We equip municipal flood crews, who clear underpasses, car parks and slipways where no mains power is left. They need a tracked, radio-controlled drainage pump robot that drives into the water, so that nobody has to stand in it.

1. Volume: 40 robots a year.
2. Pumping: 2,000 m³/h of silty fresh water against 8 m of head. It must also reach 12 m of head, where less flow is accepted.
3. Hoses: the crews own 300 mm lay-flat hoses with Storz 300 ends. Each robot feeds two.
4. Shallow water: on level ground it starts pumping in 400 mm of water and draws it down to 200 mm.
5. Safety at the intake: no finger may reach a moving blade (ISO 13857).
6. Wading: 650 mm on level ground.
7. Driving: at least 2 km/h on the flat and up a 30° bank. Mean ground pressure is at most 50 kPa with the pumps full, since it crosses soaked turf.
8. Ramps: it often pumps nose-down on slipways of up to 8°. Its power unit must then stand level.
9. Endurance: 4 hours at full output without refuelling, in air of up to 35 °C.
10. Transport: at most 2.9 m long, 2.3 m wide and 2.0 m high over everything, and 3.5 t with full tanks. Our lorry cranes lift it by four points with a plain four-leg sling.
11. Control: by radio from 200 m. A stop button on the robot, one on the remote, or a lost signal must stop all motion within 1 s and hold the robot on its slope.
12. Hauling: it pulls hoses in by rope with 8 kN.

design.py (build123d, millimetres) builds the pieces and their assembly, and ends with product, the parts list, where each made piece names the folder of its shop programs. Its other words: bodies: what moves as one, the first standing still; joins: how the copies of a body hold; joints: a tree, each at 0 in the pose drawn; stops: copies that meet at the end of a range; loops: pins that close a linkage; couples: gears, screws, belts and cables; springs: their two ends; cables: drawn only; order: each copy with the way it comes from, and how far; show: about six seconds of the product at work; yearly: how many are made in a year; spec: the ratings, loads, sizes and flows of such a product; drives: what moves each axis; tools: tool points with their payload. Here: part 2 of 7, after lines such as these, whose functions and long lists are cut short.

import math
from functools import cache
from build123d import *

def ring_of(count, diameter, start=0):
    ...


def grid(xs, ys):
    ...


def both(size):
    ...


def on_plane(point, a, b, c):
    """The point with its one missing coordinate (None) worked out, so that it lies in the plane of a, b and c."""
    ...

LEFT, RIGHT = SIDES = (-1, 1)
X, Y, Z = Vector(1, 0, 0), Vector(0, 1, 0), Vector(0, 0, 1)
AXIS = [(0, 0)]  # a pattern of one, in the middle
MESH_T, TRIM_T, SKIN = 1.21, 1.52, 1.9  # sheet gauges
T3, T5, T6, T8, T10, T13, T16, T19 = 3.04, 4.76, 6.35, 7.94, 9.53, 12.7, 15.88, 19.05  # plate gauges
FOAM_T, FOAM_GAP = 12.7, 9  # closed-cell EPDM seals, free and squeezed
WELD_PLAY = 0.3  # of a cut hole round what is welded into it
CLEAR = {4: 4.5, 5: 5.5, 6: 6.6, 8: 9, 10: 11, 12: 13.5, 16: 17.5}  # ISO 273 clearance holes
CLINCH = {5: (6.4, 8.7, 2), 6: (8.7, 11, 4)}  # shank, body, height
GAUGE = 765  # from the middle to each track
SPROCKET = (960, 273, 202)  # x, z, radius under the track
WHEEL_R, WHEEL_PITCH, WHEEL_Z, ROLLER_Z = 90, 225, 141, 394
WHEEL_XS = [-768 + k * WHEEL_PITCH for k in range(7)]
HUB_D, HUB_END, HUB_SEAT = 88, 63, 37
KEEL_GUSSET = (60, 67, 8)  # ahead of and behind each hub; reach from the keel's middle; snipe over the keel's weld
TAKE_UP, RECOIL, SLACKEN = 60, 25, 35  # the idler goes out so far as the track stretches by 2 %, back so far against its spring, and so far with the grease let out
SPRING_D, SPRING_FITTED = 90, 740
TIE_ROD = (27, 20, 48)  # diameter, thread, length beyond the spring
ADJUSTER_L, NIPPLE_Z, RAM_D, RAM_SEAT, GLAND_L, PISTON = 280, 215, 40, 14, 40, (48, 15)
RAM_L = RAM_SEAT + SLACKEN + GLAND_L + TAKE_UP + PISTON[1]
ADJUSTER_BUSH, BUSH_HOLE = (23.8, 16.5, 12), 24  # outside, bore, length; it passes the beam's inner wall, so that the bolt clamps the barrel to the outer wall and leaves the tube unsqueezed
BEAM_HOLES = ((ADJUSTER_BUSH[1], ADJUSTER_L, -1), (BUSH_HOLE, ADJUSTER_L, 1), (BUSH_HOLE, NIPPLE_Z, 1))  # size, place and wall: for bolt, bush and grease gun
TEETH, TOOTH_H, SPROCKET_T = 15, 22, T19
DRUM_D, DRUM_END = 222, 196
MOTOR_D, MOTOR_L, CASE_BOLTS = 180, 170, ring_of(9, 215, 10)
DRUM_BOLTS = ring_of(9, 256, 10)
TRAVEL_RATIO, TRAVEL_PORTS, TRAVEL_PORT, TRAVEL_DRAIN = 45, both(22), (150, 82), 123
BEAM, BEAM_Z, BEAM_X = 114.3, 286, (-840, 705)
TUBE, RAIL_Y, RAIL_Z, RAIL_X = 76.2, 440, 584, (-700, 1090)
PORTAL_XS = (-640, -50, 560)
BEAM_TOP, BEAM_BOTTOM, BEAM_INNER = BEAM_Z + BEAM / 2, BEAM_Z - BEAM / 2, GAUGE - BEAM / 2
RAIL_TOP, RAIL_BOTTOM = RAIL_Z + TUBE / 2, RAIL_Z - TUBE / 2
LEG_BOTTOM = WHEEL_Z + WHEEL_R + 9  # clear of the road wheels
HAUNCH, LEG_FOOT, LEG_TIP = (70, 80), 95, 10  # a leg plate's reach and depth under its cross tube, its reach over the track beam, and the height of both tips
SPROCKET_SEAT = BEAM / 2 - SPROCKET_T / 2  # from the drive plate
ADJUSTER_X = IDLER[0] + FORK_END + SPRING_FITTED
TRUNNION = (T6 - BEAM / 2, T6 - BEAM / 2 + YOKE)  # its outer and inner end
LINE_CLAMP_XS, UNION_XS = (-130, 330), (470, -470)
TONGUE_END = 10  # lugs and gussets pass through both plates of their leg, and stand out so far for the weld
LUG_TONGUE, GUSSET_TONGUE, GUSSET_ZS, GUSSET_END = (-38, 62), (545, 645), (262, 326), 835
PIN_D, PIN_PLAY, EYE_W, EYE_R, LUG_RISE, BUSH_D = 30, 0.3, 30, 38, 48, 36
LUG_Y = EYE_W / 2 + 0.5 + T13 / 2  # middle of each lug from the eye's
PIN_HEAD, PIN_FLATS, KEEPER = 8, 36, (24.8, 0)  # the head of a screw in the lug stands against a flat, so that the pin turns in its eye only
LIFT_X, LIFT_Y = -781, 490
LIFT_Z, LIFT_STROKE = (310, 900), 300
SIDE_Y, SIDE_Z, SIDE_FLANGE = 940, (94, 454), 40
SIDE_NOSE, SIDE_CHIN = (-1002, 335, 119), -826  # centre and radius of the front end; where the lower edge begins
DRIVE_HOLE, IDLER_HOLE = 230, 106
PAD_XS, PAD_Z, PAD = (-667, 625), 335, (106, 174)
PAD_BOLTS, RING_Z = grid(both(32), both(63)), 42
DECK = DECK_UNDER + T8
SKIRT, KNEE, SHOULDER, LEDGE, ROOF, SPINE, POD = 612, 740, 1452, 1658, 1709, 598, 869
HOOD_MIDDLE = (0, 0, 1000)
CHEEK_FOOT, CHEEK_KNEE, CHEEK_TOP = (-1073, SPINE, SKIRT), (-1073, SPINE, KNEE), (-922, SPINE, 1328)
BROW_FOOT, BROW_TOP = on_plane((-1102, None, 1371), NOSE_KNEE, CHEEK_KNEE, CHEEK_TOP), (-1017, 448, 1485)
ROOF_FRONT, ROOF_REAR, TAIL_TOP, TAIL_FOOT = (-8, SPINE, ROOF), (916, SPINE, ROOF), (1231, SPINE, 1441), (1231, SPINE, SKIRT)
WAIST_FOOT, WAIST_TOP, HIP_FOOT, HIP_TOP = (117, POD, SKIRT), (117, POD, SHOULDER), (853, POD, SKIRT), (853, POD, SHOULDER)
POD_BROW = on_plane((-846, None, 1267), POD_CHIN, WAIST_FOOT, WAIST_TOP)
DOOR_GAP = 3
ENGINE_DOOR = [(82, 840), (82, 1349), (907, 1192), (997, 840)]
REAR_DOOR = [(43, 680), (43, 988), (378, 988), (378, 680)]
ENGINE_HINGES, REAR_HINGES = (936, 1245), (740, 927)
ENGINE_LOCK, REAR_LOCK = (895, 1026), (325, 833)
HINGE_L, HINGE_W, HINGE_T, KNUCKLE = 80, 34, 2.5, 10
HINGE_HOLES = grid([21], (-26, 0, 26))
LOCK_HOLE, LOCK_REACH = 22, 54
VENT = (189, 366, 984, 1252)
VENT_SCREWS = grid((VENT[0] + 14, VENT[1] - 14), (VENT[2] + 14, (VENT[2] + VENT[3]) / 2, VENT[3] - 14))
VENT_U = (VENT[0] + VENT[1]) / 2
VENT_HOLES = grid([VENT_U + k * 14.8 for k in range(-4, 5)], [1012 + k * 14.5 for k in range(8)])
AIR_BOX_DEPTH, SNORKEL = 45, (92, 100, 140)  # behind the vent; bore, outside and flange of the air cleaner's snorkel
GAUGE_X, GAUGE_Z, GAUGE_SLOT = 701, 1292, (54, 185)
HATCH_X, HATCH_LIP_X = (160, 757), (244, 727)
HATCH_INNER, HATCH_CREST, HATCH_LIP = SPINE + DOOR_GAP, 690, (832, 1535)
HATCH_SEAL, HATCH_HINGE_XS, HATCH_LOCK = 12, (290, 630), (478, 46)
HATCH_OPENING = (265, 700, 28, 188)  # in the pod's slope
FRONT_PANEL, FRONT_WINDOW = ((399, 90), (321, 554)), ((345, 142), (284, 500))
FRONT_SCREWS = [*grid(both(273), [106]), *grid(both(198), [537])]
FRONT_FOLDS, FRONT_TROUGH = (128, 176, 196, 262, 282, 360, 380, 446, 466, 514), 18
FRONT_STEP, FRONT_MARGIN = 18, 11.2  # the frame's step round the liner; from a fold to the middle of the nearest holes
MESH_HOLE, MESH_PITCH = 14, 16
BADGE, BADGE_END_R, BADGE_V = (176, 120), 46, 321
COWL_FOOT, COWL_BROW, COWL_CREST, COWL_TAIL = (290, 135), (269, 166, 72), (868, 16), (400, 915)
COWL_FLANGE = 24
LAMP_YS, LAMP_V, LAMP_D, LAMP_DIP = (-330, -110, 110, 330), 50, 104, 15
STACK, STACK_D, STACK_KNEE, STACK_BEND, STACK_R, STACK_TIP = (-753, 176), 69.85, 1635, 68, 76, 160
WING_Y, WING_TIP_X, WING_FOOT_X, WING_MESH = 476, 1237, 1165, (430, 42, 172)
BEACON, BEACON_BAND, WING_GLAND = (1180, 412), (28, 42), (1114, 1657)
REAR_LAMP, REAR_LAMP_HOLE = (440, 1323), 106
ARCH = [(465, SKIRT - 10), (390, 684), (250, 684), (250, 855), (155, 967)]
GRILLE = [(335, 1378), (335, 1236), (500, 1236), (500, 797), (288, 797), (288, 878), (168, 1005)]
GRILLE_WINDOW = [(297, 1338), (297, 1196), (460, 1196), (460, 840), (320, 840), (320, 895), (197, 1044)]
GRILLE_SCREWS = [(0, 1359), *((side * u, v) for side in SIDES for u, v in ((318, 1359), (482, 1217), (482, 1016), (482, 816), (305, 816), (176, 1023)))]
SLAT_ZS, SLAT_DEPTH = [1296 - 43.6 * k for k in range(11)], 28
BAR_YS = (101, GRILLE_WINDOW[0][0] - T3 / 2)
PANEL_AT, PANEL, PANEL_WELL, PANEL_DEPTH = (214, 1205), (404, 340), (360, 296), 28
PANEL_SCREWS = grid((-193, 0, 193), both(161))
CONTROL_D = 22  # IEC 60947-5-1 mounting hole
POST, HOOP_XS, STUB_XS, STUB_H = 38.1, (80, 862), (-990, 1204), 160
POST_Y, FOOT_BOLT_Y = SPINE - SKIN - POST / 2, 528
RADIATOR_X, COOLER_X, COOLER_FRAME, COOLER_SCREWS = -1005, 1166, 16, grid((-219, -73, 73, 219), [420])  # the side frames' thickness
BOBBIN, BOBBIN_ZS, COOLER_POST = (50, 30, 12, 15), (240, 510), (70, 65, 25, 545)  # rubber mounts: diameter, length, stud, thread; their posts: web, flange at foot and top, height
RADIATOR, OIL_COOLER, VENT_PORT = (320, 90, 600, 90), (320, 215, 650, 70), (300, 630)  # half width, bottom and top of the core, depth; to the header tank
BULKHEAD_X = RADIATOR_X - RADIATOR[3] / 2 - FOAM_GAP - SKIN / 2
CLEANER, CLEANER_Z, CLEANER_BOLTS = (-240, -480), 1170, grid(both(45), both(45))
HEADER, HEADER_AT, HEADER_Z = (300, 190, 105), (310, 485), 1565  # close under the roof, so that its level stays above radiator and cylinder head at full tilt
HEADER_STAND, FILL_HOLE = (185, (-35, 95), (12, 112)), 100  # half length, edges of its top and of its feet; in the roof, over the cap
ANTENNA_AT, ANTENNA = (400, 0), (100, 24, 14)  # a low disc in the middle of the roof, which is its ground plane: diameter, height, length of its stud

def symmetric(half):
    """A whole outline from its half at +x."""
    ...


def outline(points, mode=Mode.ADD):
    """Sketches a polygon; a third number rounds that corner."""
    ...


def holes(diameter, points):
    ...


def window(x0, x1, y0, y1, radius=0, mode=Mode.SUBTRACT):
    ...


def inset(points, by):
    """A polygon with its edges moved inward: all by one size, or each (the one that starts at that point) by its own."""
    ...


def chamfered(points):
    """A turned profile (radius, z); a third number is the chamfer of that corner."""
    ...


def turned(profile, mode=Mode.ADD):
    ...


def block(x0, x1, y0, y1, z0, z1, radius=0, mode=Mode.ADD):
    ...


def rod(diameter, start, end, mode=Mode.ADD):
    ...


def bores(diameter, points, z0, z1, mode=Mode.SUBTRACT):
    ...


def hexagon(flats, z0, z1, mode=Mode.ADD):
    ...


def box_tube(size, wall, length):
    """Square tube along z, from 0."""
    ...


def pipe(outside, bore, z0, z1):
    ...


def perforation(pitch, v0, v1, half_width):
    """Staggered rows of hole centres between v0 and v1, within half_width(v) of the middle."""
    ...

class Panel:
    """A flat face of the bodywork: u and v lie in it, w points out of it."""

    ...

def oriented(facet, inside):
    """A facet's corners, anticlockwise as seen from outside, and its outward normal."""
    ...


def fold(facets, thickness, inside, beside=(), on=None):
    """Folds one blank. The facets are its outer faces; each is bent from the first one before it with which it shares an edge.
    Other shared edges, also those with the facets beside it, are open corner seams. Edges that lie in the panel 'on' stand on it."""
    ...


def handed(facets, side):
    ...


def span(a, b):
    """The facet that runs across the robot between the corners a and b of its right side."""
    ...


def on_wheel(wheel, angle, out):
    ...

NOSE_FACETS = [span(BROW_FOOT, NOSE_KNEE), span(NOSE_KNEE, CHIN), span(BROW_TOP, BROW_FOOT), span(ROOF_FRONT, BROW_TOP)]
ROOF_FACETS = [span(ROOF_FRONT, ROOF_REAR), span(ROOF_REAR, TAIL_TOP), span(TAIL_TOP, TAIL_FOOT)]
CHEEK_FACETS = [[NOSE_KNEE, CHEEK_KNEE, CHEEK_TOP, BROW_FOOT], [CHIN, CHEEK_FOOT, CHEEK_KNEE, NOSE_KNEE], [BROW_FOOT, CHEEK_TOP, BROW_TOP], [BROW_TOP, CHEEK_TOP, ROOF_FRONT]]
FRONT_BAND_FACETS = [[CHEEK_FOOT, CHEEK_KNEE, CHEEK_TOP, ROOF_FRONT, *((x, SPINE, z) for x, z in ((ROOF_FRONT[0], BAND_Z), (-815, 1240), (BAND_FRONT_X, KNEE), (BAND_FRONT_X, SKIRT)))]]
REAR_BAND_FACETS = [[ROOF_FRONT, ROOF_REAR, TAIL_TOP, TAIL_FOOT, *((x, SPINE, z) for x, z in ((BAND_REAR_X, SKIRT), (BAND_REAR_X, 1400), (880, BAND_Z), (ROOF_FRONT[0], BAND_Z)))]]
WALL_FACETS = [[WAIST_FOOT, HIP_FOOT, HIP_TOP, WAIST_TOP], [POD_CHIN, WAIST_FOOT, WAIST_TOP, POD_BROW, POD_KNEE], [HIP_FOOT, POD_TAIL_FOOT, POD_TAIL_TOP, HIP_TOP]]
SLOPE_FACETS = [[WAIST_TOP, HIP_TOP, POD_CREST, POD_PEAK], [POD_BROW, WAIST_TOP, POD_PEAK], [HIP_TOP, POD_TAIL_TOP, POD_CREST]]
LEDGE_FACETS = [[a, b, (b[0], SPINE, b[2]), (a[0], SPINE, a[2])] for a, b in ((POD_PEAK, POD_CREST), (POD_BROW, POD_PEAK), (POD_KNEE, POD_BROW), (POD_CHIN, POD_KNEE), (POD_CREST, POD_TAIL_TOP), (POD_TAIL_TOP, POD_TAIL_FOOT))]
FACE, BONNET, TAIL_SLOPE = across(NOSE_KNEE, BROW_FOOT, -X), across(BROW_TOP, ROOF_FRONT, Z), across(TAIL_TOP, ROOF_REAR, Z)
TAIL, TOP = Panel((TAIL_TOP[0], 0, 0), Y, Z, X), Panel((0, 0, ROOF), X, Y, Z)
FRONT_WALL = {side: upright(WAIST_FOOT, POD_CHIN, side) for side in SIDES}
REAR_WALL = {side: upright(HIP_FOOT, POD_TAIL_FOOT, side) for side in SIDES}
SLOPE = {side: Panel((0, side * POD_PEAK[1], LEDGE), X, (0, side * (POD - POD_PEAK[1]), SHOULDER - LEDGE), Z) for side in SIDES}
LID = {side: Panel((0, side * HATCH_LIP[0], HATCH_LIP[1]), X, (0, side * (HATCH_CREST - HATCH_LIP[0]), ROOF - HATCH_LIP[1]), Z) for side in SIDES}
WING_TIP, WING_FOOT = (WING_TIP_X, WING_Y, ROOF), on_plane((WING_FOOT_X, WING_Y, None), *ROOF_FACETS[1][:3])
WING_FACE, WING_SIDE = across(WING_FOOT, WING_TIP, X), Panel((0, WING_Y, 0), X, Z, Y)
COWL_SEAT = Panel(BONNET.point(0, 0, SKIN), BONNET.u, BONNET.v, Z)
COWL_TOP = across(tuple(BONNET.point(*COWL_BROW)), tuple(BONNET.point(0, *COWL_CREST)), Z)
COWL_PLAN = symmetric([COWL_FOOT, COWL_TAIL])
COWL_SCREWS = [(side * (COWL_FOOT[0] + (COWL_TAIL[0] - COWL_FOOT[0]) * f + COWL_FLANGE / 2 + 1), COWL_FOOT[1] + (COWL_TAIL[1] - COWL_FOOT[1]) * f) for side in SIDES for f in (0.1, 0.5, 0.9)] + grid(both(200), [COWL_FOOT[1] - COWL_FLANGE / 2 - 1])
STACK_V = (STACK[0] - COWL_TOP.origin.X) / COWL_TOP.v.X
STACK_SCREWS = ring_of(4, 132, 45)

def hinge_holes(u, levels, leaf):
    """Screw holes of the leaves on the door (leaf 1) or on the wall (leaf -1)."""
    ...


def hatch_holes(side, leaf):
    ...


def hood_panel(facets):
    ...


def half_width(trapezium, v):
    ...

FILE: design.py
@cache
def make_track_adjuster():
    """Barrel of the grease cylinder, whose gland stops the piston at the end of the take-up; z = 0 is the spring's seat."""
    mouth, bottom, gland, bore = RAM_SEAT + SLACKEN, RAM_L + SLACKEN + 1, RAM_D / 2 + 0.05, PISTON[0] / 2 + 0.05
    with BuildPart() as adjuster:
        turned(chamfered([(0, bottom), (bore, bottom), (bore, mouth + GLAND_L), (gland, mouth + GLAND_L), (gland, mouth), (34, mouth), (34, ADJUSTER_L + 25, 3), (0, ADJUSTER_L + 25)]))
        rod(40, *((0, y, ADJUSTER_L) for y in TRUNNION))
        rod(ADJUSTER_BUSH[1], (0, -BEAM, ADJUSTER_L), (0, BEAM, ADJUSTER_L), Mode.SUBTRACT)
        rod(10, (0, 0, NIPPLE_Z), (0, TRUNNION[1], NIPPLE_Z))  # grease nipple
    return adjuster.part


@cache
def make_adjuster_ram():
    """With the springs' seat and the tie rod, whose nut keeps the springs captive and whose shoulder stops the recoil."""
    shoulder, end, seat = RECOIL - SPRING_FITTED, -SPRING_FITTED - TIE_ROD[2], SPRING_D / 2
    with BuildPart() as ram:
        turned(chamfered([(0, end), (TIE_ROD[1] / 2, end, 1.5), (TIE_ROD[1] / 2, shoulder), (TIE_ROD[0] / 2, shoulder, 1), (TIE_ROD[0] / 2, 0), (seat, 0), (seat, RAM_SEAT, 1),
                          (RAM_D / 2, RAM_SEAT), (RAM_D / 2, RAM_L - PISTON[1]), (PISTON[0] / 2, RAM_L - PISTON[1]), (PISTON[0] / 2, RAM_L, 1), (0, RAM_L)]))
    return ram.part


ADJUSTER_BUSH_PROFILE = chamfered([(ADJUSTER_BUSH[1] / 2, 0), (ADJUSTER_BUSH[0] / 2, 0, 0.5), (ADJUSTER_BUSH[0] / 2, ADJUSTER_BUSH[2]), (ADJUSTER_BUSH[1] / 2, ADJUSTER_BUSH[2])])


@cache
def make_adjuster_bush():
    with BuildPart() as bush:
        turned(ADJUSTER_BUSH_PROFILE)
    return bush.part


@cache
def make_sprocket():
    root, pitch = SPROCKET[2], 360 / TEETH
    with BuildPart() as sprocket:
        with BuildSketch():
            Circle(root)
            with PolarLocations(root, TEETH, pitch / 2):
                outline([(-4, -19), (TOOTH_H, -8, 6), (TOOTH_H, 8, 6), (-4, 19)])
            holes(DRUM_D + 0.4, AXIS)
            holes(CLEAR[12], DRUM_BOLTS)
            holes(36, ring_of(TEETH, 336, pitch / 2))
        extrude(amount=SPROCKET_T / 2, both=True)
    return sprocket.part


@cache
def make_travel_motor():
    """Case of the travel unit: valve block, motor and brake housing, frame flange, bearing spindle and the fixed carrier with its planets."""
    with BuildPart() as case:
        turned(chamfered([(0, -MOTOR_L), (72, -MOTOR_L, 10), (72, -108), (MOTOR_D / 2 - 0.2, -90), (MOTOR_D / 2 - 0.2, 0), (122, 0), (122, 16), (80, 16), (80, 92), (88, 92), (88, 104),
                          (11, 104), (11, 20), (55.5, 20), (55.5, -110), (0, -110)]))
        block(-44, 44, 30, 74, -MOTOR_L, -115, 6)
        for x in TRAVEL_PORTS:
            rod(24, (x, 74, -TRAVEL_PORT[0]), (x, TRAVEL_PORT[1], -TRAVEL_PORT[0]))
        rod(14, (0, 72, -TRAVEL_DRAIN), (0, TRAVEL_PORT[1], -TRAVEL_DRAIN))
        bores(70, ring_of(3, 112), 104, 134, Mode.ADD)
        bores(12, CASE_BOLTS, 0, 16)
    return case.part


@cache
def make_travel_rotor():
    """Cylinder block, brake discs and the sun shaft."""
    with BuildPart() as rotor:
        turned([(0, -109.5), (44, -109.5), (44, -40), (55, -40), (55, -15), (44, -15), (44, 19.5), (10.9, 19.5), (10.9, 140), (16, 140), (16, 166), (0, 166)])
        bores(15, ring_of(9, 62), -109.5, -45)
    return rotor.part


@cache
def make_travel_drum():
    """Ring gear with its sprocket flange, main bearings, first planet stage and cover."""
    face = DRUM_END - 8
    with BuildPart() as drum:
        turned(chamfered([(80.05, 16.5), (122, 16.5), (122, 20), (142, 20), (142, SPROCKET_SEAT), (DRUM_D / 2, SPROCKET_SEAT), (DRUM_D / 2, face), (DRUM_D / 2 - 3, face), (DRUM_D / 2 - 3, DRUM_END, 2), (0, DRUM_END),
                          (0, 166.5), (92, 166.5), (92, 91.5), (80.05, 91.5)]))
        bores(75, ring_of(3, 108), 142, 167, Mode.ADD)
        bores(12, DRUM_BOLTS, 20, SPROCKET_SEAT)
        bores(26, ring_of(10, DRUM_D - 20, 8), face, DRUM_END)  # cover screws in their notches
        bores(13, ring_of(10, DRUM_D - 22, 8), face, DRUM_END - 1, Mode.ADD)
        for seat, plugs in ((24, ring_of(2, 168, 26)), (16, AXIS)):  # fill, drain and level plugs
            bores(seat, plugs, DRUM_END - 3, DRUM_END)
            bores(seat - 6, plugs, DRUM_END - 3, DRUM_END, Mode.ADD)
        with BuildSketch(Plane.XY.offset(DRUM_END)):
            with Locations(*ring_of(10, DRUM_D - 22, 8), *ring_of(2, 168, 26), *AXIS):
                RegularPolygon(3, 6, major_radius=False)
        extrude(amount=-5, mode=Mode.SUBTRACT)
    return drum.part


# ---- Crawler frame

@cache
def make_track_beam():
    with BuildPart() as beam:
        box_tube(BEAM, T6, BEAM_X[1] - BEAM_X[0])
        for d, z, wall in BEAM_HOLES:
            rod(d, (0, 0, ADJUSTER_X - BEAM_X[0] + z), (0, wall * BEAM, ADJUSTER_X - BEAM_X[0] + z), Mode.SUBTRACT)
    return beam.part


@cache
def make_keel():
    top, boss = BEAM_BOTTOM - WHEEL_Z, HUB_D / 2 + 16
    with BuildPart() as keel:
        with BuildSketch():
            hangers = [p for x in WHEEL_XS for p in ((x - 88, top - 45, 15), (x - 62, -boss, 50), (x + 62, -boss, 50), (x + 88, top - 45, 15))]
            outline([(BEAM_X[0], top), (BEAM_X[0], -boss, 50), *hangers[2:-1], (WHEEL_XS[-1] + 85, top)])
            holes(HUB_D + WELD_PLAY, [(x, 0) for x in WHEEL_XS])
        extrude(amount=T16 / 2, both=True)
    return keel.part


@cache
def make_keel_gusset():
    """Cradles the beam's corner, and so takes a station's roll moment past the bottom wall into the side."""
    (_, reach, snipe), keel, top, corner = KEEL_GUSSET, T16 / 2, BEAM_BOTTOM - WHEEL_Z, 1.5 * T6
    with BuildPart() as gusset:
        with BuildSketch():
            outline([(keel, 0), (keel + 10, 0), (reach, top - 8), (reach, top + corner), (BEAM / 2, top + corner), (BEAM / 2, top, corner), (keel + snipe, top), (keel, top - snipe)])
        extrude(amount=T10 / 2, both=True)
    return gusset.part


@cache
def make_roller_saddle():
    with BuildPart() as saddle:
        with BuildSketch():
            outline(symmetric([(80, BEAM_TOP - ROLLER_Z), (80, BEAM_TOP - ROLLER_Z + 12), (HUB_D / 2 + 14, 0)]))
            holes(HUB_D + 0.2, AXIS)
        extrude(amount=T16 / 2, both=True)
    return saddle.part


@cache
def make_drive_plate():
    front, low, high = PORTAL_XS[2] + TUBE / 2 - SPROCKET[0], LEG_BOTTOM - SPROCKET[1], BEAM_TOP - SPROCKET[1]
    with BuildPart() as plate:
        with BuildSketch():
            outline([(front, low), (-255, low, 40), (-60, -140, 140), (140, -140, 140), (140, 140, 140), (-240, 140, 100), (front, high)])
            holes(MOTOR_D, AXIS)
            holes(CLEAR[12], CASE_BOLTS)
        extrude(amount=T19 / 2, both=True)
    return plate.part


@cache
def make_drive_gusset():
    """Two of them make a channel of the drive plate, and tie it into the rear leg."""
    leg, plate, (inner, outer) = PORTAL_XS[2] + TUBE / 2, BEAM_INNER - T19, GUSSET_TONGUE
    with BuildPart() as gusset:
        with BuildSketch():
            outline([(leg - TUBE - TONGUE_END, inner, 3), (leg + 40, inner, 60), (GUSSET_END, plate - 22, 10), (GUSSET_END, plate), (leg, plate), (leg, outer), (leg - TUBE - TONGUE_END, outer, 3)])
        extrude(amount=T13 / 2, both=True)
    return gusset.part


def leg_plate(slots=()):
    """Its haunch takes the knee's moment past the rail into the cross tube, and its foot spans the beam's top."""
    inner, outer, (reach, depth) = RAIL_Y - TUBE / 2, RAIL_Y + TUBE / 2, HAUNCH
    haunch = [(inner - reach, RAIL_BOTTOM), (inner - reach, RAIL_BOTTOM - LEG_TIP), (inner, RAIL_BOTTOM - depth, 40)]
    foot = [(BEAM_INNER, LEG_BOTTOM), (BEAM_INNER, BEAM_TOP), (BEAM_INNER + LEG_FOOT, BEAM_TOP), (BEAM_INNER + LEG_FOOT, BEAM_TOP + LEG_TIP)]
    with BuildPart() as leg:
        with BuildSketch():
            outline([*haunch, (inner, LEG_BOTTOM, 40), *foot, (590, 400, 40), (outer + 35, RAIL_BOTTOM + 13), (outer, RAIL_BOTTOM + 13), (outer, RAIL_BOTTOM)])
            for (y0, y1), (z0, z1) in slots:
                window(y0 - WELD_PLAY / 2, y1 + WELD_PLAY / 2, z0 - WELD_PLAY / 2, z1 + WELD_PLAY / 2)
        extrude(amount=T13 / 2, both=True)
    return leg.part


@cache
def make_front_leg_plate():
    return leg_plate([([LIFT_Y + dy + half for half in both(T13 / 2)], [LIFT_Z[0] + z for z in LUG_TONGUE]) for dy in both(LUG_Y)])


@cache
def make_leg_plate():
    return leg_plate()


@cache
def make_rear_leg_plate():
    return leg_plate([(GUSSET_TONGUE, [z + half for half in both(T13 / 2)]) for z in GUSSET_ZS])


@cache
def make_crawler_rail():
    with BuildPart() as rail:
        box_tube(TUBE, T6, RAIL_X[1] - RAIL_X[0])
        for x in LINE_CLAMP_XS:
            rod(6, (0, -TUBE, x - RAIL_X[0]), (0, 0, x - RAIL_X[0]), Mode.SUBTRACT)
    return rail.part


@cache
def make_crawler_cross_tube():
    with BuildPart() as tube:
        box_tube(TUBE, T6, 2 * RAIL_Y - TUBE)
    return tube.part


@cache
def make_rest_pad():
    with BuildPart() as pad:
        with BuildSketch():
            RectangleRounded(54, 54, 6)
        extrude(amount=T19 / 2, both=True)
    return pad.part


def lug(foot, half):
    """A pin lug whose foot lies so far along x from the pin."""
    outline([(foot, -half), (foot, half), (-EYE_R, EYE_R, EYE_R), (-EYE_R, -EYE_R, EYE_R)])


def pin_holes():
    holes(PIN_D + PIN_PLAY, AXIS)
    holes(8, [KEEPER])


@cache
def make_fork_lug():
    with BuildPart() as plate:
        with BuildSketch():
            lug(LUG_RISE, EYE_R)
            pin_holes()
        extrude(amount=T13 / 2, both=True)
    return plate.part


@cache
def make_cylinder_lug():
    leg, end, (low, high) = PORTAL_XS[0] - TUBE / 2 - LIFT_X, PORTAL_XS[0] + TUBE / 2 + TONGUE_END - LIFT_X, LUG_TONGUE
    with BuildPart() as plate:
        with BuildSketch():
            outline([(end, low, 3), (end, high, 3), (leg - 15, high, 20), (EYE_R + 5, EYE_R, 20), (-EYE_R, EYE_R, EYE_R), (-EYE_R, low, EYE_R)])
            pin_holes()
        extrude(amount=T13 / 2, both=True)
    return plate.part


@cache
def make_pad_arm():
    reach = SIDE_Y - T5 - T13 - GAUGE - BEAM / 2
    with BuildPart() as arm:
        with BuildSketch():
            outline([(0, LEG_BOTTOM - PAD_Z + 8), (reach, LEG_BOTTOM - PAD_Z + 12), (reach, 45), (0, BEAM_TOP - PAD_Z - 8)])
        extrude(amount=T19 / 2, both=True)
    return arm.part


@cache
def make_pad_seat():
    with BuildPart() as seat:
        with BuildSketch():
            RectangleRounded(*PAD, 12)
            holes(12, PAD_BOLTS)
        extrude(amount=T13 / 2, both=True)
    return seat.part


@cache
def make_lifting_pad():
    with BuildPart() as pad:
        with BuildSketch():
            RectangleRounded(*PAD, 18)
            holes(CLEAR[12], PAD_BOLTS)
            holes(16, [(0, RING_Z)])
        extrude(amount=T19 / 2, both=True)
    return pad.part


RING_BAR, RING_W, RING_L, RING_SWING = 16, 68, 88, 22  # bar; width and length on its centre line; degrees from the pad
RING_EYE = (0, -6, 26)


@cache
def make_ring_swivel():
    with BuildPart() as swivel:
        turned(chamfered([(0, -18), (8, -18, 1), (8, 0), (21, 0), (21, 12), (0, 12)]))
        block(-20, 20, -24, 24, 12, 41, 8)
        rod(RING_BAR + 0.6, Vector(RING_EYE) - X * 25, Vector(RING_EYE) + X * 25, Mode.SUBTRACT)
    return swivel.part


@cache
def make_lifting_ring():
    with BuildPart() as ring:
        with BuildLine() as loop:
            FilletPolyline((-RING_W / 2, RING_W / 2 - RING_L), (-RING_W / 2, 0), (RING_W / 2, 0), (RING_W / 2, RING_W / 2 - RING_L), radius=12)
            ThreePointArc((RING_W / 2, RING_W / 2 - RING_L), (0, -RING_L), (-RING_W / 2, RING_W / 2 - RING_L))
        with BuildSketch(Plane.YZ):
            Circle(RING_BAR / 2)
        sweep(path=loop.wire())
    return ring.part


def side_plate(side):
    (nose_x, nose_z, nose_r), (low, high), y = SIDE_NOSE, SIDE_Z, side * SIDE_Y
    tail_r, face = (high - low) / 2, Panel((0, y, 0), X, Z, Y * side)
    chin = math.atan2(low - nose_z, SIDE_CHIN - nose_x) - math.acos(nose_r / math.dist((SIDE_CHIN, low), SIDE_NOSE[:2]))
    corners = [(nose_x, y, high), (SPROCKET[0], y, high), (SPROCKET[0], y, low), (SIDE_CHIN, y, low)]
    with BuildPart() as plate:
        fold([corners, *([a, b, (b[0], y - side * SIDE_FLANGE, b[2]), (a[0], y - side * SIDE_FLANGE, a[2])] for a, b in (corners[:2], corners[2:]))], T5, (0, 0, 270))
        with BuildSketch(face.plane):
            with Locations(SIDE_NOSE[:2]):
                Circle(nose_r)
            with Locations((SPROCKET[0], low + tail_r)):
                Circle(tail_r)
            outline([SIDE_NOSE[:2], tuple(on_wheel(SIDE_NOSE, chin, 0))[:2], (SIDE_CHIN, low), (SIDE_CHIN + 50, nose_z)])
            window(nose_x - 5, SPROCKET[0] + 5, high - 13, high + 1)  # bend reliefs
            window(SIDE_CHIN - 30, SPROCKET[0] + 5, low - 1, low + 13)
        extrude(amount=T5, dir=-face.w)
        face.pierce(DRIVE_HOLE, [SPROCKET[:2]], 6)
        face.pierce(IDLER_HOLE, [SIDE_NOSE[:2]], 6)
        face.pierce(CLEAR[12], [(x + u, PAD_Z + v) for x in PAD_XS for u, v in PAD_BOLTS], 6)
    return plate.part


@cache
def make_left_side_plate():
    return side_plate(LEFT)


@cache
def make_right_side_plate():
    return side_plate(RIGHT)


# ---- Hood

@cache
def make_nose():
    with BuildPart() as nose:
        hood_panel(NOSE_FACETS[:3])
        FACE.cut(inset(symmetric(FRONT_WINDOW), -20))
        FACE.pierce(CLINCH[6][0], FRONT_SCREWS)
    return nose.part


@cache
def make_bonnet():
    with BuildPart() as bonnet:
        hood_panel(NOSE_FACETS[3:])
        BONNET.cut([(*p, 20) for p in inset(COWL_PLAN, 12)])
        BONNET.pierce(CLINCH[6][0], COWL_SCREWS)
        BONNET.pierce(CLEAR[8], grid(LAMP_YS, [LAMP_V]))
    return bonnet.part


@cache
def make_roof():
    with BuildPart() as roof:
        hood_panel(ROOF_FACETS)
        TOP.pierce(CLEAR[5], hatch_holes(LEFT, -1) + hatch_holes(RIGHT, -1))
        TOP.pierce(FILL_HOLE, [HEADER_AT])
        TOP.pierce(16.3, [ANTENNA_AT])
        TAIL_SLOPE.cut([(*p, 20) for p in symmetric([(WING_Y - 20, 110), (WING_Y - 20, 380)])])
        TAIL.cut(symmetric(ARCH))
        TAIL.cut(inset(symmetric(GRILLE_WINDOW), -3))
        TAIL.pierce(CLINCH[6][0], GRILLE_SCREWS)
        for y in both(REAR_LAMP[0]):
            TAIL.cut([(y + u * REAR_LAMP_HOLE / 2, REAR_LAMP[1] + v * REAR_LAMP_HOLE / 2, 14) for u, v in ((-1, -1), (1, -1), (1, 1), (-1, 1))])
    return roof.part


def plain_panel(facets, side):
    with BuildPart() as panel:
        hood_panel(handed(facets, side))
    return panel.part


@cache
def make_left_cheek():
    return plain_panel(CHEEK_FACETS, LEFT)


@cache
def make_right_cheek():
    return plain_panel(CHEEK_FACETS, RIGHT)


@cache
def make_front_band():
    with BuildPart() as band:
        hood_panel(FRONT_BAND_FACETS)
        block(ROOF_FRONT[0] - 20, ROOF_FRONT[0], 0, POD, ROOF - 2 * SKIN, ROOF, mode=Mode.SUBTRACT)  # clears the corner of the bonnet
    return band.part


@cache
def make_rear_band():
    return plain_panel(REAR_BAND_FACETS, RIGHT)


@cache
def make_left_ledge():
    return plain_panel(LEDGE_FACETS, LEFT)


@cache
def make_right_ledge():
    return plain_panel(LEDGE_FACETS, RIGHT)

def pod_wall(side):
    with BuildPart() as wall:
        hood_panel(handed(WALL_FACETS, side))
        for panel, door, hinges in ((FRONT_WALL[side], ENGINE_DOOR, ENGINE_HINGES), (REAR_WALL[side], REAR_DOOR, REAR_HINGES)):
            panel.cut(inset(door, -DOOR_GAP / 2))
            panel.pierce(CLEAR[5], hinge_holes(door[0][0], hinges, -1))
        FRONT_WALL[side].pierce(8, [(math.dist(POD_BROW[:2], WAIST_FOOT[:2]), POD_BROW[2])])  # corner relief, which the weld fills
        if side == LEFT:
            with BuildSketch(Plane.XZ.offset(POD)):
                with Locations((GAUGE_X, GAUGE_Z)):
                    RectangleRounded(*GAUGE_SLOT, 10)
        else:
            REAR_WALL[side].pierce(CLINCH[5][0], [(PANEL_AT[0] + u, PANEL_AT[1] + v) for u, v in PANEL_SCREWS])
            with BuildSketch(REAR_WALL[side].plane):
                with Locations(PANEL_AT):
                    Rectangle(PANEL_WELL[0] + 2, PANEL_WELL[1] + 2)
        extrude(amount=2 * SKIN, both=True, mode=Mode.SUBTRACT)
    return wall.part


@cache
def make_left_pod_wall():
    return pod_wall(LEFT)


@cache
def make_right_pod_wall():
    return pod_wall(RIGHT)


def pod_slope(side):
    u0, u1, v0, v1 = HATCH_OPENING
    with BuildPart() as slope:
        hood_panel(handed(SLOPE_FACETS, side))
        SLOPE[side].cut([(u0, v0, 15), (u1, v0, 15), (u1, v1, 15), (u0, v1, 15)])
    return slope.part


@cache
def make_left_pod_slope():
    return pod_slope(LEFT)


@cache
def make_right_pod_slope():
    return pod_slope(RIGHT)


@cache
def make_air_outlet():
    root = (ROOF_REAR[0], WING_Y, ROOF)
    gable = [[root, WING_TIP, WING_FOOT]]
    with BuildPart() as outlet:
        fold([span(root, WING_TIP), span(WING_TIP, WING_FOOT), *handed(gable, LEFT), *handed(gable, RIGHT)], SKIN, (1100, 0, 1650), on=TAIL_SLOPE)
        WING_FACE.honeycomb(MESH_HOLE - 1, perforation(MESH_PITCH, *WING_MESH[1:], lambda v: WING_MESH[0]))
        WING_SIDE.pierce(12.5, [WING_GLAND, (WING_GLAND[0] - 16, WING_GLAND[1] - 47)])
    return outlet.part


@cache
def make_cowl():
    foot, brow, tail = (tuple(p) for p in (COWL_SEAT.point(*COWL_FOOT), BONNET.point(*COWL_BROW), COWL_SEAT.point(*COWL_TAIL)))
    crest = BONNET.point(0, *COWL_CREST)
    crest = on_plane((crest.X, None, crest.Z), foot, brow, tail)
    flank = [[foot, brow, crest, tail]]
    with BuildPart() as cowl:
        fold([span(brow, crest), span(foot, brow), span(crest, tail), *handed(flank, LEFT), *handed(flank, RIGHT)], SKIN, (-600, 0, 1500), on=COWL_SEAT)
        COWL_TOP.honeycomb(MESH_HOLE + 8, perforation(MESH_PITCH + 10, STACK_V + 95, 570, lambda v: 230 + v / 8))
        COWL_TOP.pierce(FUNNEL[0] + 8, [(STACK[1], STACK_V)])
        COWL_TOP.pierce(CLINCH[6][0], [(STACK[1] + u, STACK_V + v) for u, v in STACK_SCREWS])
    return cowl.part


@cache
def make_cowl_flange():
    with BuildPart() as flange:
        with BuildSketch():
            outline([(*p, 10) for p in inset(COWL_PLAN, -COWL_FLANGE)])
            outline([(*p, 20) for p in inset(COWL_PLAN, 12)], Mode.SUBTRACT)
            holes(CLEAR[6], COWL_SCREWS)
        extrude(amount=SKIN / 2, both=True)
    return flange.part


STACK_WALL, STACK_FOOT, STACK_MITRE = 1.6, 1575, 32
FUNNEL, TAIL_PIPE = (101.6, 50), (56, 15)  # mouth and length; the silencer's pipe, and how far it reaches in


@cache
def make_stack_flange():
    with BuildPart() as flange:
        with BuildSketch():
            Circle(76)
            holes(STACK_D + 1.2, [(0, 0)])
            holes(CLEAR[6], STACK_SCREWS)
        extrude(amount=TRIM_T / 2, both=True)
    return flange.part


@cache
def make_stack_riser():
    with BuildPart() as riser:
        pipe(STACK_D, STACK_D - 2 * STACK_WALL, 0, STACK_KNEE - STACK_FOOT)
    return riser.part


@cache
def make_stack_funnel():
    """The exhaust's jet draws air in round it, and the engine has 16 mm to shake on its mounts."""
    mouth, length = FUNNEL
    with BuildPart() as funnel:
        turned([(mouth / 2, -length), (STACK_D / 2, 0), (STACK_D / 2 - STACK_WALL, 0), (mouth / 2 - STACK_WALL, -length)])
    return funnel.part


@cache
def make_stack_elbow():
    with BuildPart() as elbow:
        with BuildSketch():
            Circle(STACK_D / 2)
            Circle(STACK_D / 2 - STACK_WALL, mode=Mode.SUBTRACT)
        revolve(axis=Axis((0, STACK_R, 0), -X), revolution_arc=STACK_BEND)
    return elbow.part


@cache
def make_stack_tip():
    with BuildPart() as tip:
        pipe(STACK_D, STACK_D - 2 * STACK_WALL, 0, STACK_TIP + STACK_D)
        split(bisect_by=Plane((0, 0, STACK_TIP), z_dir=(0, math.sin(math.radians(STACK_MITRE)), math.cos(math.radians(STACK_MITRE)))), keep=Keep.BOTTOM)
    return tip.part


@cache
def make_front_frame():
    with BuildPart() as frame:
        with BuildSketch():
            outline([(*p, 4) for p in symmetric(FRONT_PANEL)])
            outline(inset(symmetric(FRONT_WINDOW), 4 - FRONT_STEP), Mode.SUBTRACT)
            holes(CLEAR[6], FRONT_SCREWS)
        extrude(amount=SKIN / 2, both=True)
    return frame.part


@cache
def make_front_liner():
    with BuildPart() as liner:
        with BuildSketch():
            outline([(*p, 2) for p in inset(symmetric(FRONT_WINDOW), -FRONT_STEP)])
            outline(symmetric(FRONT_WINDOW), Mode.SUBTRACT)
        extrude(amount=SKIN / 2, both=True)
    return liner.part


@cache
def make_front_mesh():
    """Two troughs stiffen it; the rib between them carries the badge. It is 0.13 m2 open."""
    depths = [-FRONT_TROUGH * (k % 4 > 1) for k in range(len(FRONT_FOLDS))]
    edge = [(half_width(FRONT_WINDOW, v) + 12, v, w) for v, w in zip(FRONT_FOLDS, depths)]
    with BuildPart() as mesh:
        fold([[a, b, (-b[0], *b[1:]), (-a[0], *a[1:])] for a, b in zip(edge, edge[1:])], MESH_T, (0, BADGE_V, -5000))
        for (_, v0, w0), (_, v1, w1) in zip(edge, edge[1:]):
            strip = Panel((0, v0, w0), X, (0, v1 - v0, w1 - w0), Z)
            low, high = max(FRONT_MARGIN, FRONT_WINDOW[0][1] + 8 - v0), min(math.hypot(v1 - v0, w1 - w0) - FRONT_MARGIN, FRONT_WINDOW[1][1] - 8 - v0)
            cells = perforation(MESH_PITCH, low, high, lambda v: half_width(FRONT_WINDOW, v0 + v) - 10)
            strip.honeycomb(MESH_HOLE, [(u, v) for u, v in cells if w0 or w1 or math.hypot(u / (BADGE[0] / 2 - 8), (v0 + v - BADGE_V) / (BADGE[1] / 2 - 8)) > 1], 2)
    return mesh.part


WINDOW_EDGE = Vector(FRONT_WINDOW[1]) - Vector(FRONT_WINDOW[0])


@cache
def make_trough_end():
    """Closes a trough at the window's edge; x runs up that edge from the trough's middle."""
    mouth, floor = ((b - a) / 2 * WINDOW_EDGE.length / WINDOW_EDGE.Y - 1.2 for a, b in (FRONT_FOLDS[1:5:3], FRONT_FOLDS[2:4]))
    with BuildPart() as end:
        with BuildSketch():
            outline(symmetric([(floor, 0.3 - FRONT_TROUGH), (mouth, 0)]))
        extrude(amount=SKIN / 2, both=True)
    return end.part


def hood_section(x):
    """The inside of the whole nose where this plane cuts it, from the deck up."""
    corners = [(x, SPINE, DECK + 4), *(tuple(Vector(a) + (Vector(b) - Vector(a)) * ((x - a[0]) / (b[0] - a[0]))) for a, b in ((CHEEK_KNEE, CHEEK_TOP), (BROW_FOOT, CHEEK_TOP), (BROW_FOOT, BROW_TOP)))]
    walls = [SKIN / math.sqrt(1 - oriented(facet, HOOD_MIDDLE)[1].X ** 2) for facet in (FRONT_BAND_FACETS[0], CHEEK_FACETS[0], CHEEK_FACETS[2], NOSE_FACETS[2])]
    return inset(symmetric([p[1:] for p in corners]), [*walls, *walls[-2::-1], 0])


@cache
def make_bulkhead():
    """Closes the nose round the radiator, so that the fan draws outside air only."""
    half, low, high, _ = RADIATOR
    with BuildPart() as bulkhead:
        with BuildSketch():
            outline([(*p, 10) for p in hood_section(BULKHEAD_X - SKIN / 2)])
            window(*both(half), DECK + low, DECK + high, 10)
        extrude(amount=SKIN / 2, both=True)
    return bulkhead.part


@cache
def make_radiator_seal():
    """Closes the gap in which the radiator moves on its rubber mounts."""
    half, low, high, _ = RADIATOR
    with BuildPart() as seal:
        with BuildSketch():
            window(*both(half + COOLER_FRAME), DECK + low - COOLER_FRAME, DECK + high + COOLER_FRAME, 10, Mode.ADD)
            window(*both(half), DECK + low, DECK + high, 10)
        extrude(amount=FOAM_T / 2, both=True)
    return seal.part


@cache
def make_cooler_baffle():
    """Closes the oil cooler's top to the tail wall; below it, the grille's outer bars close its sides."""
    y, top, low, wall, edge = OIL_COOLER[0] + 24, DECK + OIL_COOLER[2] + 48, GRILLE_WINDOW[1][1] + 10, TAIL_TOP[0] - SKIN, COOLER_X + BOBBIN[0] / 2 + 7
    cheek = [[(edge, y, top), (wall, y, top), (wall, y, low), (edge, y, low)]]
    with BuildPart() as baffle:
        fold([span(*cheek[0][:2]), *handed(cheek, LEFT), *cheek], SKIN, (edge + 10, 0, low))
    return baffle.part


@cache
def make_badge():
    """An oval of four arcs."""
    a, b, r = BADGE[0] / 2, BADGE[1] / 2, BADGE_END_R
    flank = ((a - r) ** 2 + b ** 2 - r ** 2) / (2 * (b - r))
    u, v = (a - r) * flank / (flank - r), r * (flank - b) / (flank - r)
    with BuildPart() as badge:
        with BuildSketch():
            with BuildLine():
                for way in SIDES:
                    ThreePointArc((way * u, -v), (way * a, 0), (way * u, v))
                    ThreePointArc((-u, way * v), (0, way * b), (u, way * v))
            make_face()
        extrude(amount=TRIM_T / 2, both=True)
    return badge.part


# ---- Rear grille: slats and bars are slotted into each other

@cache
def make_grille_frame():
    with BuildPart() as frame:
        with BuildSketch():
            outline([(*p, 4) for p in symmetric(GRILLE)])
            outline(symmetric(GRILLE_WINDOW), Mode.SUBTRACT)
            holes(CLEAR[6], GRILLE_SCREWS)
        extrude(amount=T3 / 2, both=True)
    return frame.part


def arch_y(z):
    return min(half_width(GRILLE_WINDOW[-2:], z), GRILLE_WINDOW[-2][0])


def grille_strip(start, end, slots, edge):
    """A strip with slots half way in from its front (edge 0) or its back (edge -SLAT_DEPTH)."""
    with BuildPart() as strip:
        with BuildSketch():
            window(start, end, -SLAT_DEPTH, 0, mode=Mode.ADD)
            for at in slots:
                if start < at - T3 and at + T3 < end:
                    window(at - T3 / 2 - 0.075, at + T3 / 2 + 0.075, edge - SLAT_DEPTH / 2, edge + SLAT_DEPTH / 2)
        extrude(amount=T3 / 2, both=True)
    return strip.part


def slat(start, end):
    return grille_strip(start, end, [side * y for side in SIDES for y in BAR_YS], -SLAT_DEPTH)


@cache
def make_inner_bar():
    return grille_strip(GRILLE_WINDOW[-1][1], GRILLE_WINDOW[0][1], SLAT_ZS, 0)


@cache
def make_outer_bar():
    return grille_strip(half_width([p[::-1] for p in GRILLE_WINDOW[-2:]], BAR_YS[1] - T3 / 2), GRILLE_WINDOW[0][1], SLAT_ZS[3:], 0)


@cache
def make_top_slat():
    return slat(*both(BAR_YS[1] - T3 / 2))


@cache
def make_long_slat():
    return slat(*both(GRILLE_WINDOW[2][0]))


@cache
def make_first_arch_slat():
    return slat(arch_y(SLAT_ZS[6] - T3 / 2), GRILLE_WINDOW[2][0])


@cache
def make_second_arch_slat():
    return slat(arch_y(SLAT_ZS[7] - T3 / 2), GRILLE_WINDOW[2][0])


@cache
def make_third_arch_slat():
    return slat(arch_y(SLAT_ZS[8] - T3 / 2), GRILLE_WINDOW[2][0])


@cache
def make_short_slat():
    return slat(arch_y(SLAT_ZS[-1]), GRILLE_WINDOW[2][0])


# ---- Doors and hatches

def door_leaf(door, hinges, lock, vented=False):
    with BuildPart() as leaf:
        with BuildSketch():
            outline([(*p, 2) for p in inset(door, DOOR_GAP / 2)])
            holes(CLEAR[5], hinge_holes(door[0][0], hinges, 1))
            holes(LOCK_HOLE + 0.3, [lock])
            if vented:
                window(VENT[0] + 22, VENT[1] - 22, VENT[2] + 20, VENT[3] - 24, 6)
                holes(CLINCH[5][0], VENT_SCREWS)
        extrude(amount=SKIN / 2, both=True)
    return leaf.part


def door_stiffener(door, hinges):
    with BuildPart() as stiffener:
        with BuildSketch():
            outline([(*p, 5) for p in inset(door, [9, 14, 14, 14])])
            outline([(*p, 5) for p in inset(door, 34)], Mode.SUBTRACT)
            holes(5, hinge_holes(door[0][0], hinges, 1))
        extrude(amount=T5 / 2, both=True)
    return stiffener.part


def door_jamb(door, hinges):
    """The door shuts against it, and the lock's cam turns behind it."""
    with BuildPart() as jamb:
        with BuildSketch():
            outline([(*p, 5) for p in inset(door, [-32, -20, -20, -20])])
            outline([(*p, 5) for p in inset(door, [-3, 10, 10, 10])], Mode.SUBTRACT)
            holes(5, hinge_holes(door[0][0], hinges, -1))
        extrude(amount=T5 / 2, both=True)
    return jamb.part


@cache
def make_left_engine_door():
    return door_leaf(ENGINE_DOOR, ENGINE_HINGES, ENGINE_LOCK, vented=True)


@cache
def make_right_engine_door():
    return door_leaf(ENGINE_DOOR, ENGINE_HINGES, ENGINE_LOCK)


@cache
def make_rear_door():
    return door_leaf(REAR_DOOR, REAR_HINGES, REAR_LOCK)


@cache
def make_engine_door_stiffener():
    return door_stiffener(ENGINE_DOOR, ENGINE_HINGES)


@cache
def make_rear_door_stiffener():
    return door_stiffener(REAR_DOOR, REAR_HINGES)


@cache
def make_engine_door_jamb():
    return door_jamb(ENGINE_DOOR, ENGINE_HINGES)


@cache
def make_rear_door_jamb():
    return door_jamb(REAR_DOOR, REAR_HINGES)


@cache
def make_door_vent():
    with BuildPart() as vent:
        with BuildSketch():
            window(*VENT, 20, Mode.ADD)
            holes(10, VENT_HOLES)
            holes(CLEAR[5], VENT_SCREWS)
        extrude(amount=TRIM_T / 2, both=True)
    return vent.part


@cache
def make_air_box():
    """Seals the vent off from the engine bay; spray falls out of the air before it rises to the snorkel. z points into the hood."""
    rim = [(VENT[0], VENT[2]), (VENT[1], VENT[2]), (VENT[1], VENT[3]), (VENT[0], VENT[3])]
    back = [(*p, AIR_BOX_DEPTH) for p in rim]
    with BuildPart() as box:
        fold([back, *([back[k - 1], back[k], (*rim[k], 0), (*rim[k - 1], 0)] for k in range(4))], SKIN, (VENT_U, CLEANER_Z, 0))
        bores(SNORKEL[0], [(VENT_U, CLEANER_Z)], 0, AIR_BOX_DEPTH)
        Panel((0, VENT[2], 0), X, Z, Y).pierce(5, [(VENT_U, AIR_BOX_DEPTH / 2)])  # drain
    return box.part


@cache
def make_snorkel_seal():
    """The shut door presses it on the snorkel's flange."""
    with BuildPart() as seal:
        with BuildSketch():
            Circle(SNORKEL[2] / 2 - 4)
            holes(SNORKEL[1], AXIS)
        extrude(amount=FOAM_T / 2, both=True)
    return seal.part


SEAL_FACE = [tuple(SLOPE[RIGHT].point(u, v, HATCH_SEAL)) for u, v in ((0, 0), (1, 0), (0, 1))]


def hatch_end(k):
    """Corners of the hatch's front (0) or rear (1) skirt: at the hinge, crest, lip, foot of the lip, ridge and below the hinge."""
    x, low = HATCH_X[k], LEDGE + HATCH_SEAL
    crest, lip, ridge = (x, HATCH_CREST, ROOF), (HATCH_LIP_X[k], *HATCH_LIP), on_plane((x, None, low), *SEAL_FACE)
    foot = on_plane((None, *on_plane((0, HATCH_LIP[0], None), *SEAL_FACE)[1:]), crest, lip, ridge)
    return (x, HATCH_INNER, ROOF), crest, lip, foot, ridge, (x, HATCH_INNER, low)


def hatch(side):
    a, b = hatch_end(0), hatch_end(1)
    facets = [[a[k], a[k + 1], b[k + 1], b[k]] for k in (1, 0, 2)] + [[end[k] for k in corners] for end in (a, b) for corners in ((1, 2, 3, 4), (0, 1, 4, 5))]
    with BuildPart() as lid:
        fold(handed(facets, side), SKIN, (HATCH_LOCK[0], side * 700, 1600))
        TOP.pierce(CLEAR[5], hatch_holes(side, 1))
        LID[side].pierce(LOCK_HOLE + 0.3, [HATCH_LOCK])
    return lid.part


@cache
def make_left_hatch():
    return hatch(LEFT)


@cache
def make_right_hatch():
    return hatch(RIGHT)


@cache
def make_hatch_seal():
    a, b = hatch_end(0), hatch_end(1)
    rim = [tuple(SLOPE[RIGHT].plane.to_local_coords(Vector(p)))[:2] for p in (a[4], a[3], b[3], b[4])]
    with BuildPart() as seal:
        with BuildSketch():
            outline(inset(rim, [-4, -4, -4, 10]))
            outline(inset(rim, [12, 12, 12, 0]), Mode.SUBTRACT)
        extrude(amount=HATCH_SEAL / 2, both=True)
    return seal.part


@cache
def make_hinge_strip():
    with BuildPart() as strip:
        with BuildSketch():
            window(HATCH_HINGE_XS[0] - 45, HATCH_HINGE_XS[1] + 45, -12, 12, 4, Mode.ADD)
            holes(5, [(x + dx, 0) for x in HATCH_HINGE_XS for _, dx in HINGE_HOLES])
        extrude(amount=T5 / 2, both=True)
    return strip.part


def hinge_leaf(leaf, knuckles):
    axis = Vector(0, 0, KNUCKLE / 2 + 0.3)
    block(*sorted((leaf * (KNUCKLE / 2 + 0.5), leaf * HINGE_W)), *both(HINGE_L / 2), 0, HINGE_T, 2)
    for y0, y1 in knuckles:
        block(*sorted((leaf * 2, leaf * KNUCKLE)), y0, y1, 0, HINGE_T)
        rod(KNUCKLE, axis + Y * y0, axis + Y * y1)
    rod(5 + 0.1 * (leaf > 0), axis - Y * HINGE_L / 2, axis + Y * HINGE_L / 2, Mode.SUBTRACT if leaf > 0 else Mode.ADD)
    bores(CLEAR[5], [(leaf * x, y) for x, y in HINGE_HOLES], 0, HINGE_T)


@cache
def make_hinge_wall_leaf():
    with BuildPart() as leaf:
        hinge_leaf(-1, ((-HINGE_L / 2, -HINGE_L / 4), (HINGE_L / 4, HINGE_L / 2)))
    return leaf.part


@cache
def make_hinge_door_leaf():
    with BuildPart() as leaf:
        hinge_leaf(1, (both(HINGE_L / 4 - 0.1),))
    return leaf.part


LOCK_BACK, CAM_T, KEY_BLADE = SKIN + T5 + 0.1, 3, (7, 2.2, 10)


@cache
def make_lock_housing():
    with BuildPart() as housing:
        turned(chamfered([(7.05, -LOCK_BACK + 0.1), (LOCK_HOLE / 2, -LOCK_BACK + 0.1), (LOCK_HOLE / 2, 0), (17, 0), (17, 8, 3), (7.05, 8)]))
        block(-2, 10, -2, 10, 4, 8, mode=Mode.SUBTRACT)  # room for the quarter turn of the handle's lug
    return housing.part


@cache
def make_lock_handle():
    with BuildPart() as handle:
        turned(chamfered([(0, -LOCK_BACK), (7, -LOCK_BACK), (7, 8.1), (14, 8.1), (14, 30, 2), (7, 30), (7, 29), (0, 29)]))
        with BuildSketch(Plane.XZ):
            outline(symmetric([(26, 12), (26, 21, 3), (12, 28)]))
        extrude(amount=4.5, both=True)
        block(0, 9.5, -2, 2, 4.2, 8.1)
        block(-4, 4, -4, 4, -LOCK_BACK - CAM_T + 0.3, -LOCK_BACK)
        bores(5, [(0, 0)], -LOCK_BACK - CAM_T, 3)
        block(*both(KEY_BLADE[0] / 2), *both(KEY_BLADE[1] / 2), KEY_BLADE[2], 30, mode=Mode.SUBTRACT)
    return handle.part


@cache
def make_lock_key():
    width, thickness, tip = KEY_BLADE
    with BuildPart() as key:
        with BuildSketch(Plane.XZ):
            window(-11, 11, 33, 56, 6, Mode.ADD)
            holes(4, [(0, 51)])
        extrude(amount=2.5, both=True)
        block(*both(width / 2 - 0.1), *both(thickness / 2 - 0.1), tip, 34)
    return key.part


@cache
def make_ring_nut():
    with BuildPart() as nut:
        hexagon(27, 0, 4)
        bores(CONTROL_D, [(0, 0)], 0, 4)
    return nut.part


def lock_cam(reach, crank):
    """The edges of its tongue are bent back and its tip is bevelled, as ramps which draw the door in."""
    top, ramps = -LOCK_BACK, ((-10, 4), (-3, 0), (3, 0), (10, 4))
    with BuildPart() as cam:
        block(-10, 18, -10, 10, top - CAM_T, top)
        block(18 - CAM_T, 18, -10, 10, top - CAM_T - crank - 4, top)
        with BuildSketch(Plane.YZ.offset(18)):
            outline([(y, top - crank - drop) for y, drop in ramps] + [(y, top - crank - drop - CAM_T) for y, drop in ramps[::-1]])
        extrude(amount=reach - 18)
        with BuildSketch(Plane.XZ):
            outline([(reach - 5, top - crank), (reach, top - crank), (reach, top - crank - 2.4)])
        extrude(amount=10, both=True, mode=Mode.SUBTRACT)
        block(-4.05, 4.05, -4.05, 4.05, top - CAM_T, top, mode=Mode.SUBTRACT)
    return cam.part


@cache
def make_door_cam():
    return lock_cam(LOCK_REACH, 0)


@cache
def make_hatch_cam():
    """Cranked, so that it turns under the edge of the opening in the slope."""
    edge = SLOPE[RIGHT].point(HATCH_LOCK[0], HATCH_OPENING[3], -SKIN) - LID[RIGHT].point(*HATCH_LOCK)
    return lock_cam(round(-edge.dot(LID[RIGHT].v)) + 12, -edge.dot(LID[RIGHT].w) + 0.1 - LOCK_BACK)


# ---- Upper frame

@cache
def make_hoop_post():
    with BuildPart() as post:
        box_tube(POST, SKIN, ROOF - SKIN - DECK - T13)
    return post.part


@cache
def make_hoop_bow():
    with BuildPart() as bow:
        box_tube(POST, SKIN, 2 * POST_Y - POST)
    return bow.part


@cache
def make_stub_post():
    with BuildPart() as post:
        box_tube(POST, SKIN, STUB_H)
    return post.part


@cache
def make_post_foot():
    with BuildPart() as foot:
        with BuildSketch():
            window(*both(POST / 2 + 4), FOOT_BOLT_Y - POST_Y - 20, POST / 2, 3, Mode.ADD)
            holes(10, [(0, FOOT_BOLT_Y - POST_Y), ])
            holes(12, [(0, 0)])  # drains the post
        extrude(amount=T13 / 2, both=True)
    return foot.part


# ---- Lamps

LAMP_TILT = math.degrees(math.atan2(BONNET.v.Z, BONNET.v.X))
LAMP_HEAD = Pos(0, -10, 80) * Rot(90 - LAMP_TILT + LAMP_DIP, 0, 0)  # its z looks ahead


@cache
def make_front_lamp():
    with BuildPart() as head:
        turned(chamfered([(0, -28), (30, -28), (LAMP_D / 2 - 4, 0), (LAMP_D / 2 - 4, 22), (LAMP_D / 2, 22), (LAMP_D / 2, 44, 2), (LAMP_D / 2 - 6, 44), (LAMP_D / 2 - 6, 38), (0, 38)]))
        for x in range(-30, 31, 12):  # cooling fins
            block(x - 1.5, x + 1.5, *both(math.sqrt(45 ** 2 - x ** 2)), -30, 0)
    with BuildPart() as lamp:
        add(LAMP_HEAD * head.part)
        block(-24, 24, -14, 14, 0, 3, 2)
        for x in both(22):
            block(x - 2, x + 2, -12, 12, 0, 30)
        block(-20, 20, -9, 9, 12, 40)
        rod(11, (-30, 0, 20), (30, 0, 20))
        rod(8, (0, 0, -16), (0, 0, 0))
    return lamp.part


@cache
def make_front_lamp_lens():
    with BuildPart() as lens:
        turned([(0, 38), (LAMP_D / 2 - 6, 38), (LAMP_D / 2 - 6, 43), (0, 43)])
        bores(16, [(0, 0), *ring_of(8, 62)], 43, 45, Mode.ADD)
    return lens.part


REAR_LAMP_W, REAR_LAMP_DEPTH = 96, 42


@cache
def make_rear_lamp():
    with BuildPart() as lamp:
        block(*both(REAR_LAMP_W / 2), *both(REAR_LAMP_W / 2), -REAR_LAMP_DEPTH, -4, 12)
        rod(8, (0, 0, -REAR_LAMP_DEPTH - 16), (0, 0, -REAR_LAMP_DEPTH))
    return lamp.part


@cache
def make_rear_lamp_lens():
    with BuildPart() as lens:
        block(*both(REAR_LAMP_W / 2), *both(REAR_LAMP_W / 2), -4, 3, 12)
        bores(20, [(0, 0), *ring_of(8, 60)], 3, 5, Mode.ADD)
    return lens.part


@cache
def make_lamp_bracket():
    low, back = -REAR_LAMP_HOLE / 2 - 10, -REAR_LAMP_DEPTH - T3
    with BuildPart() as bracket:
        fold([[(-25, 20, back), (25, 20, back), (25, low, back), (-25, low, back)], [(-25, low, back), (25, low, back), (25, low, -SKIN), (-25, low, -SKIN)]], T3, (0, 0, 0))
        bores(CLEAR[8], [(0, 0)], back, 0)
    return bracket.part


@cache
def make_beacon_base():
    with BuildPart() as base:
        turned([(0, 0), (50, 0), (53, BEACON_BAND[0]), (0, BEACON_BAND[0])])
        with BuildSketch(Plane.XY.offset(4)):
            with PolarLocations(53, 36):
                Rectangle(8, 4)  # ribs
        extrude(amount=BEACON_BAND[0] - 4)
    return base.part


@cache
def make_beacon_band():
    """Clamps the dome on the base."""
    low, high = BEACON_BAND
    with BuildPart() as band:
        turned(chamfered([(45, low), (60, low, 1.5), (60, high, 1.5), (45, high)]))
    return band.part


@cache
def make_beacon_dome():
    foot = BEACON_BAND[1]
    with BuildPart() as dome:
        turned(chamfered([(0, 110), (52, 110, 5), (53, 74), (55, 72), (55.5, foot), (52, foot), (49, 107, 4), (0, 107)]))
    return dome.part
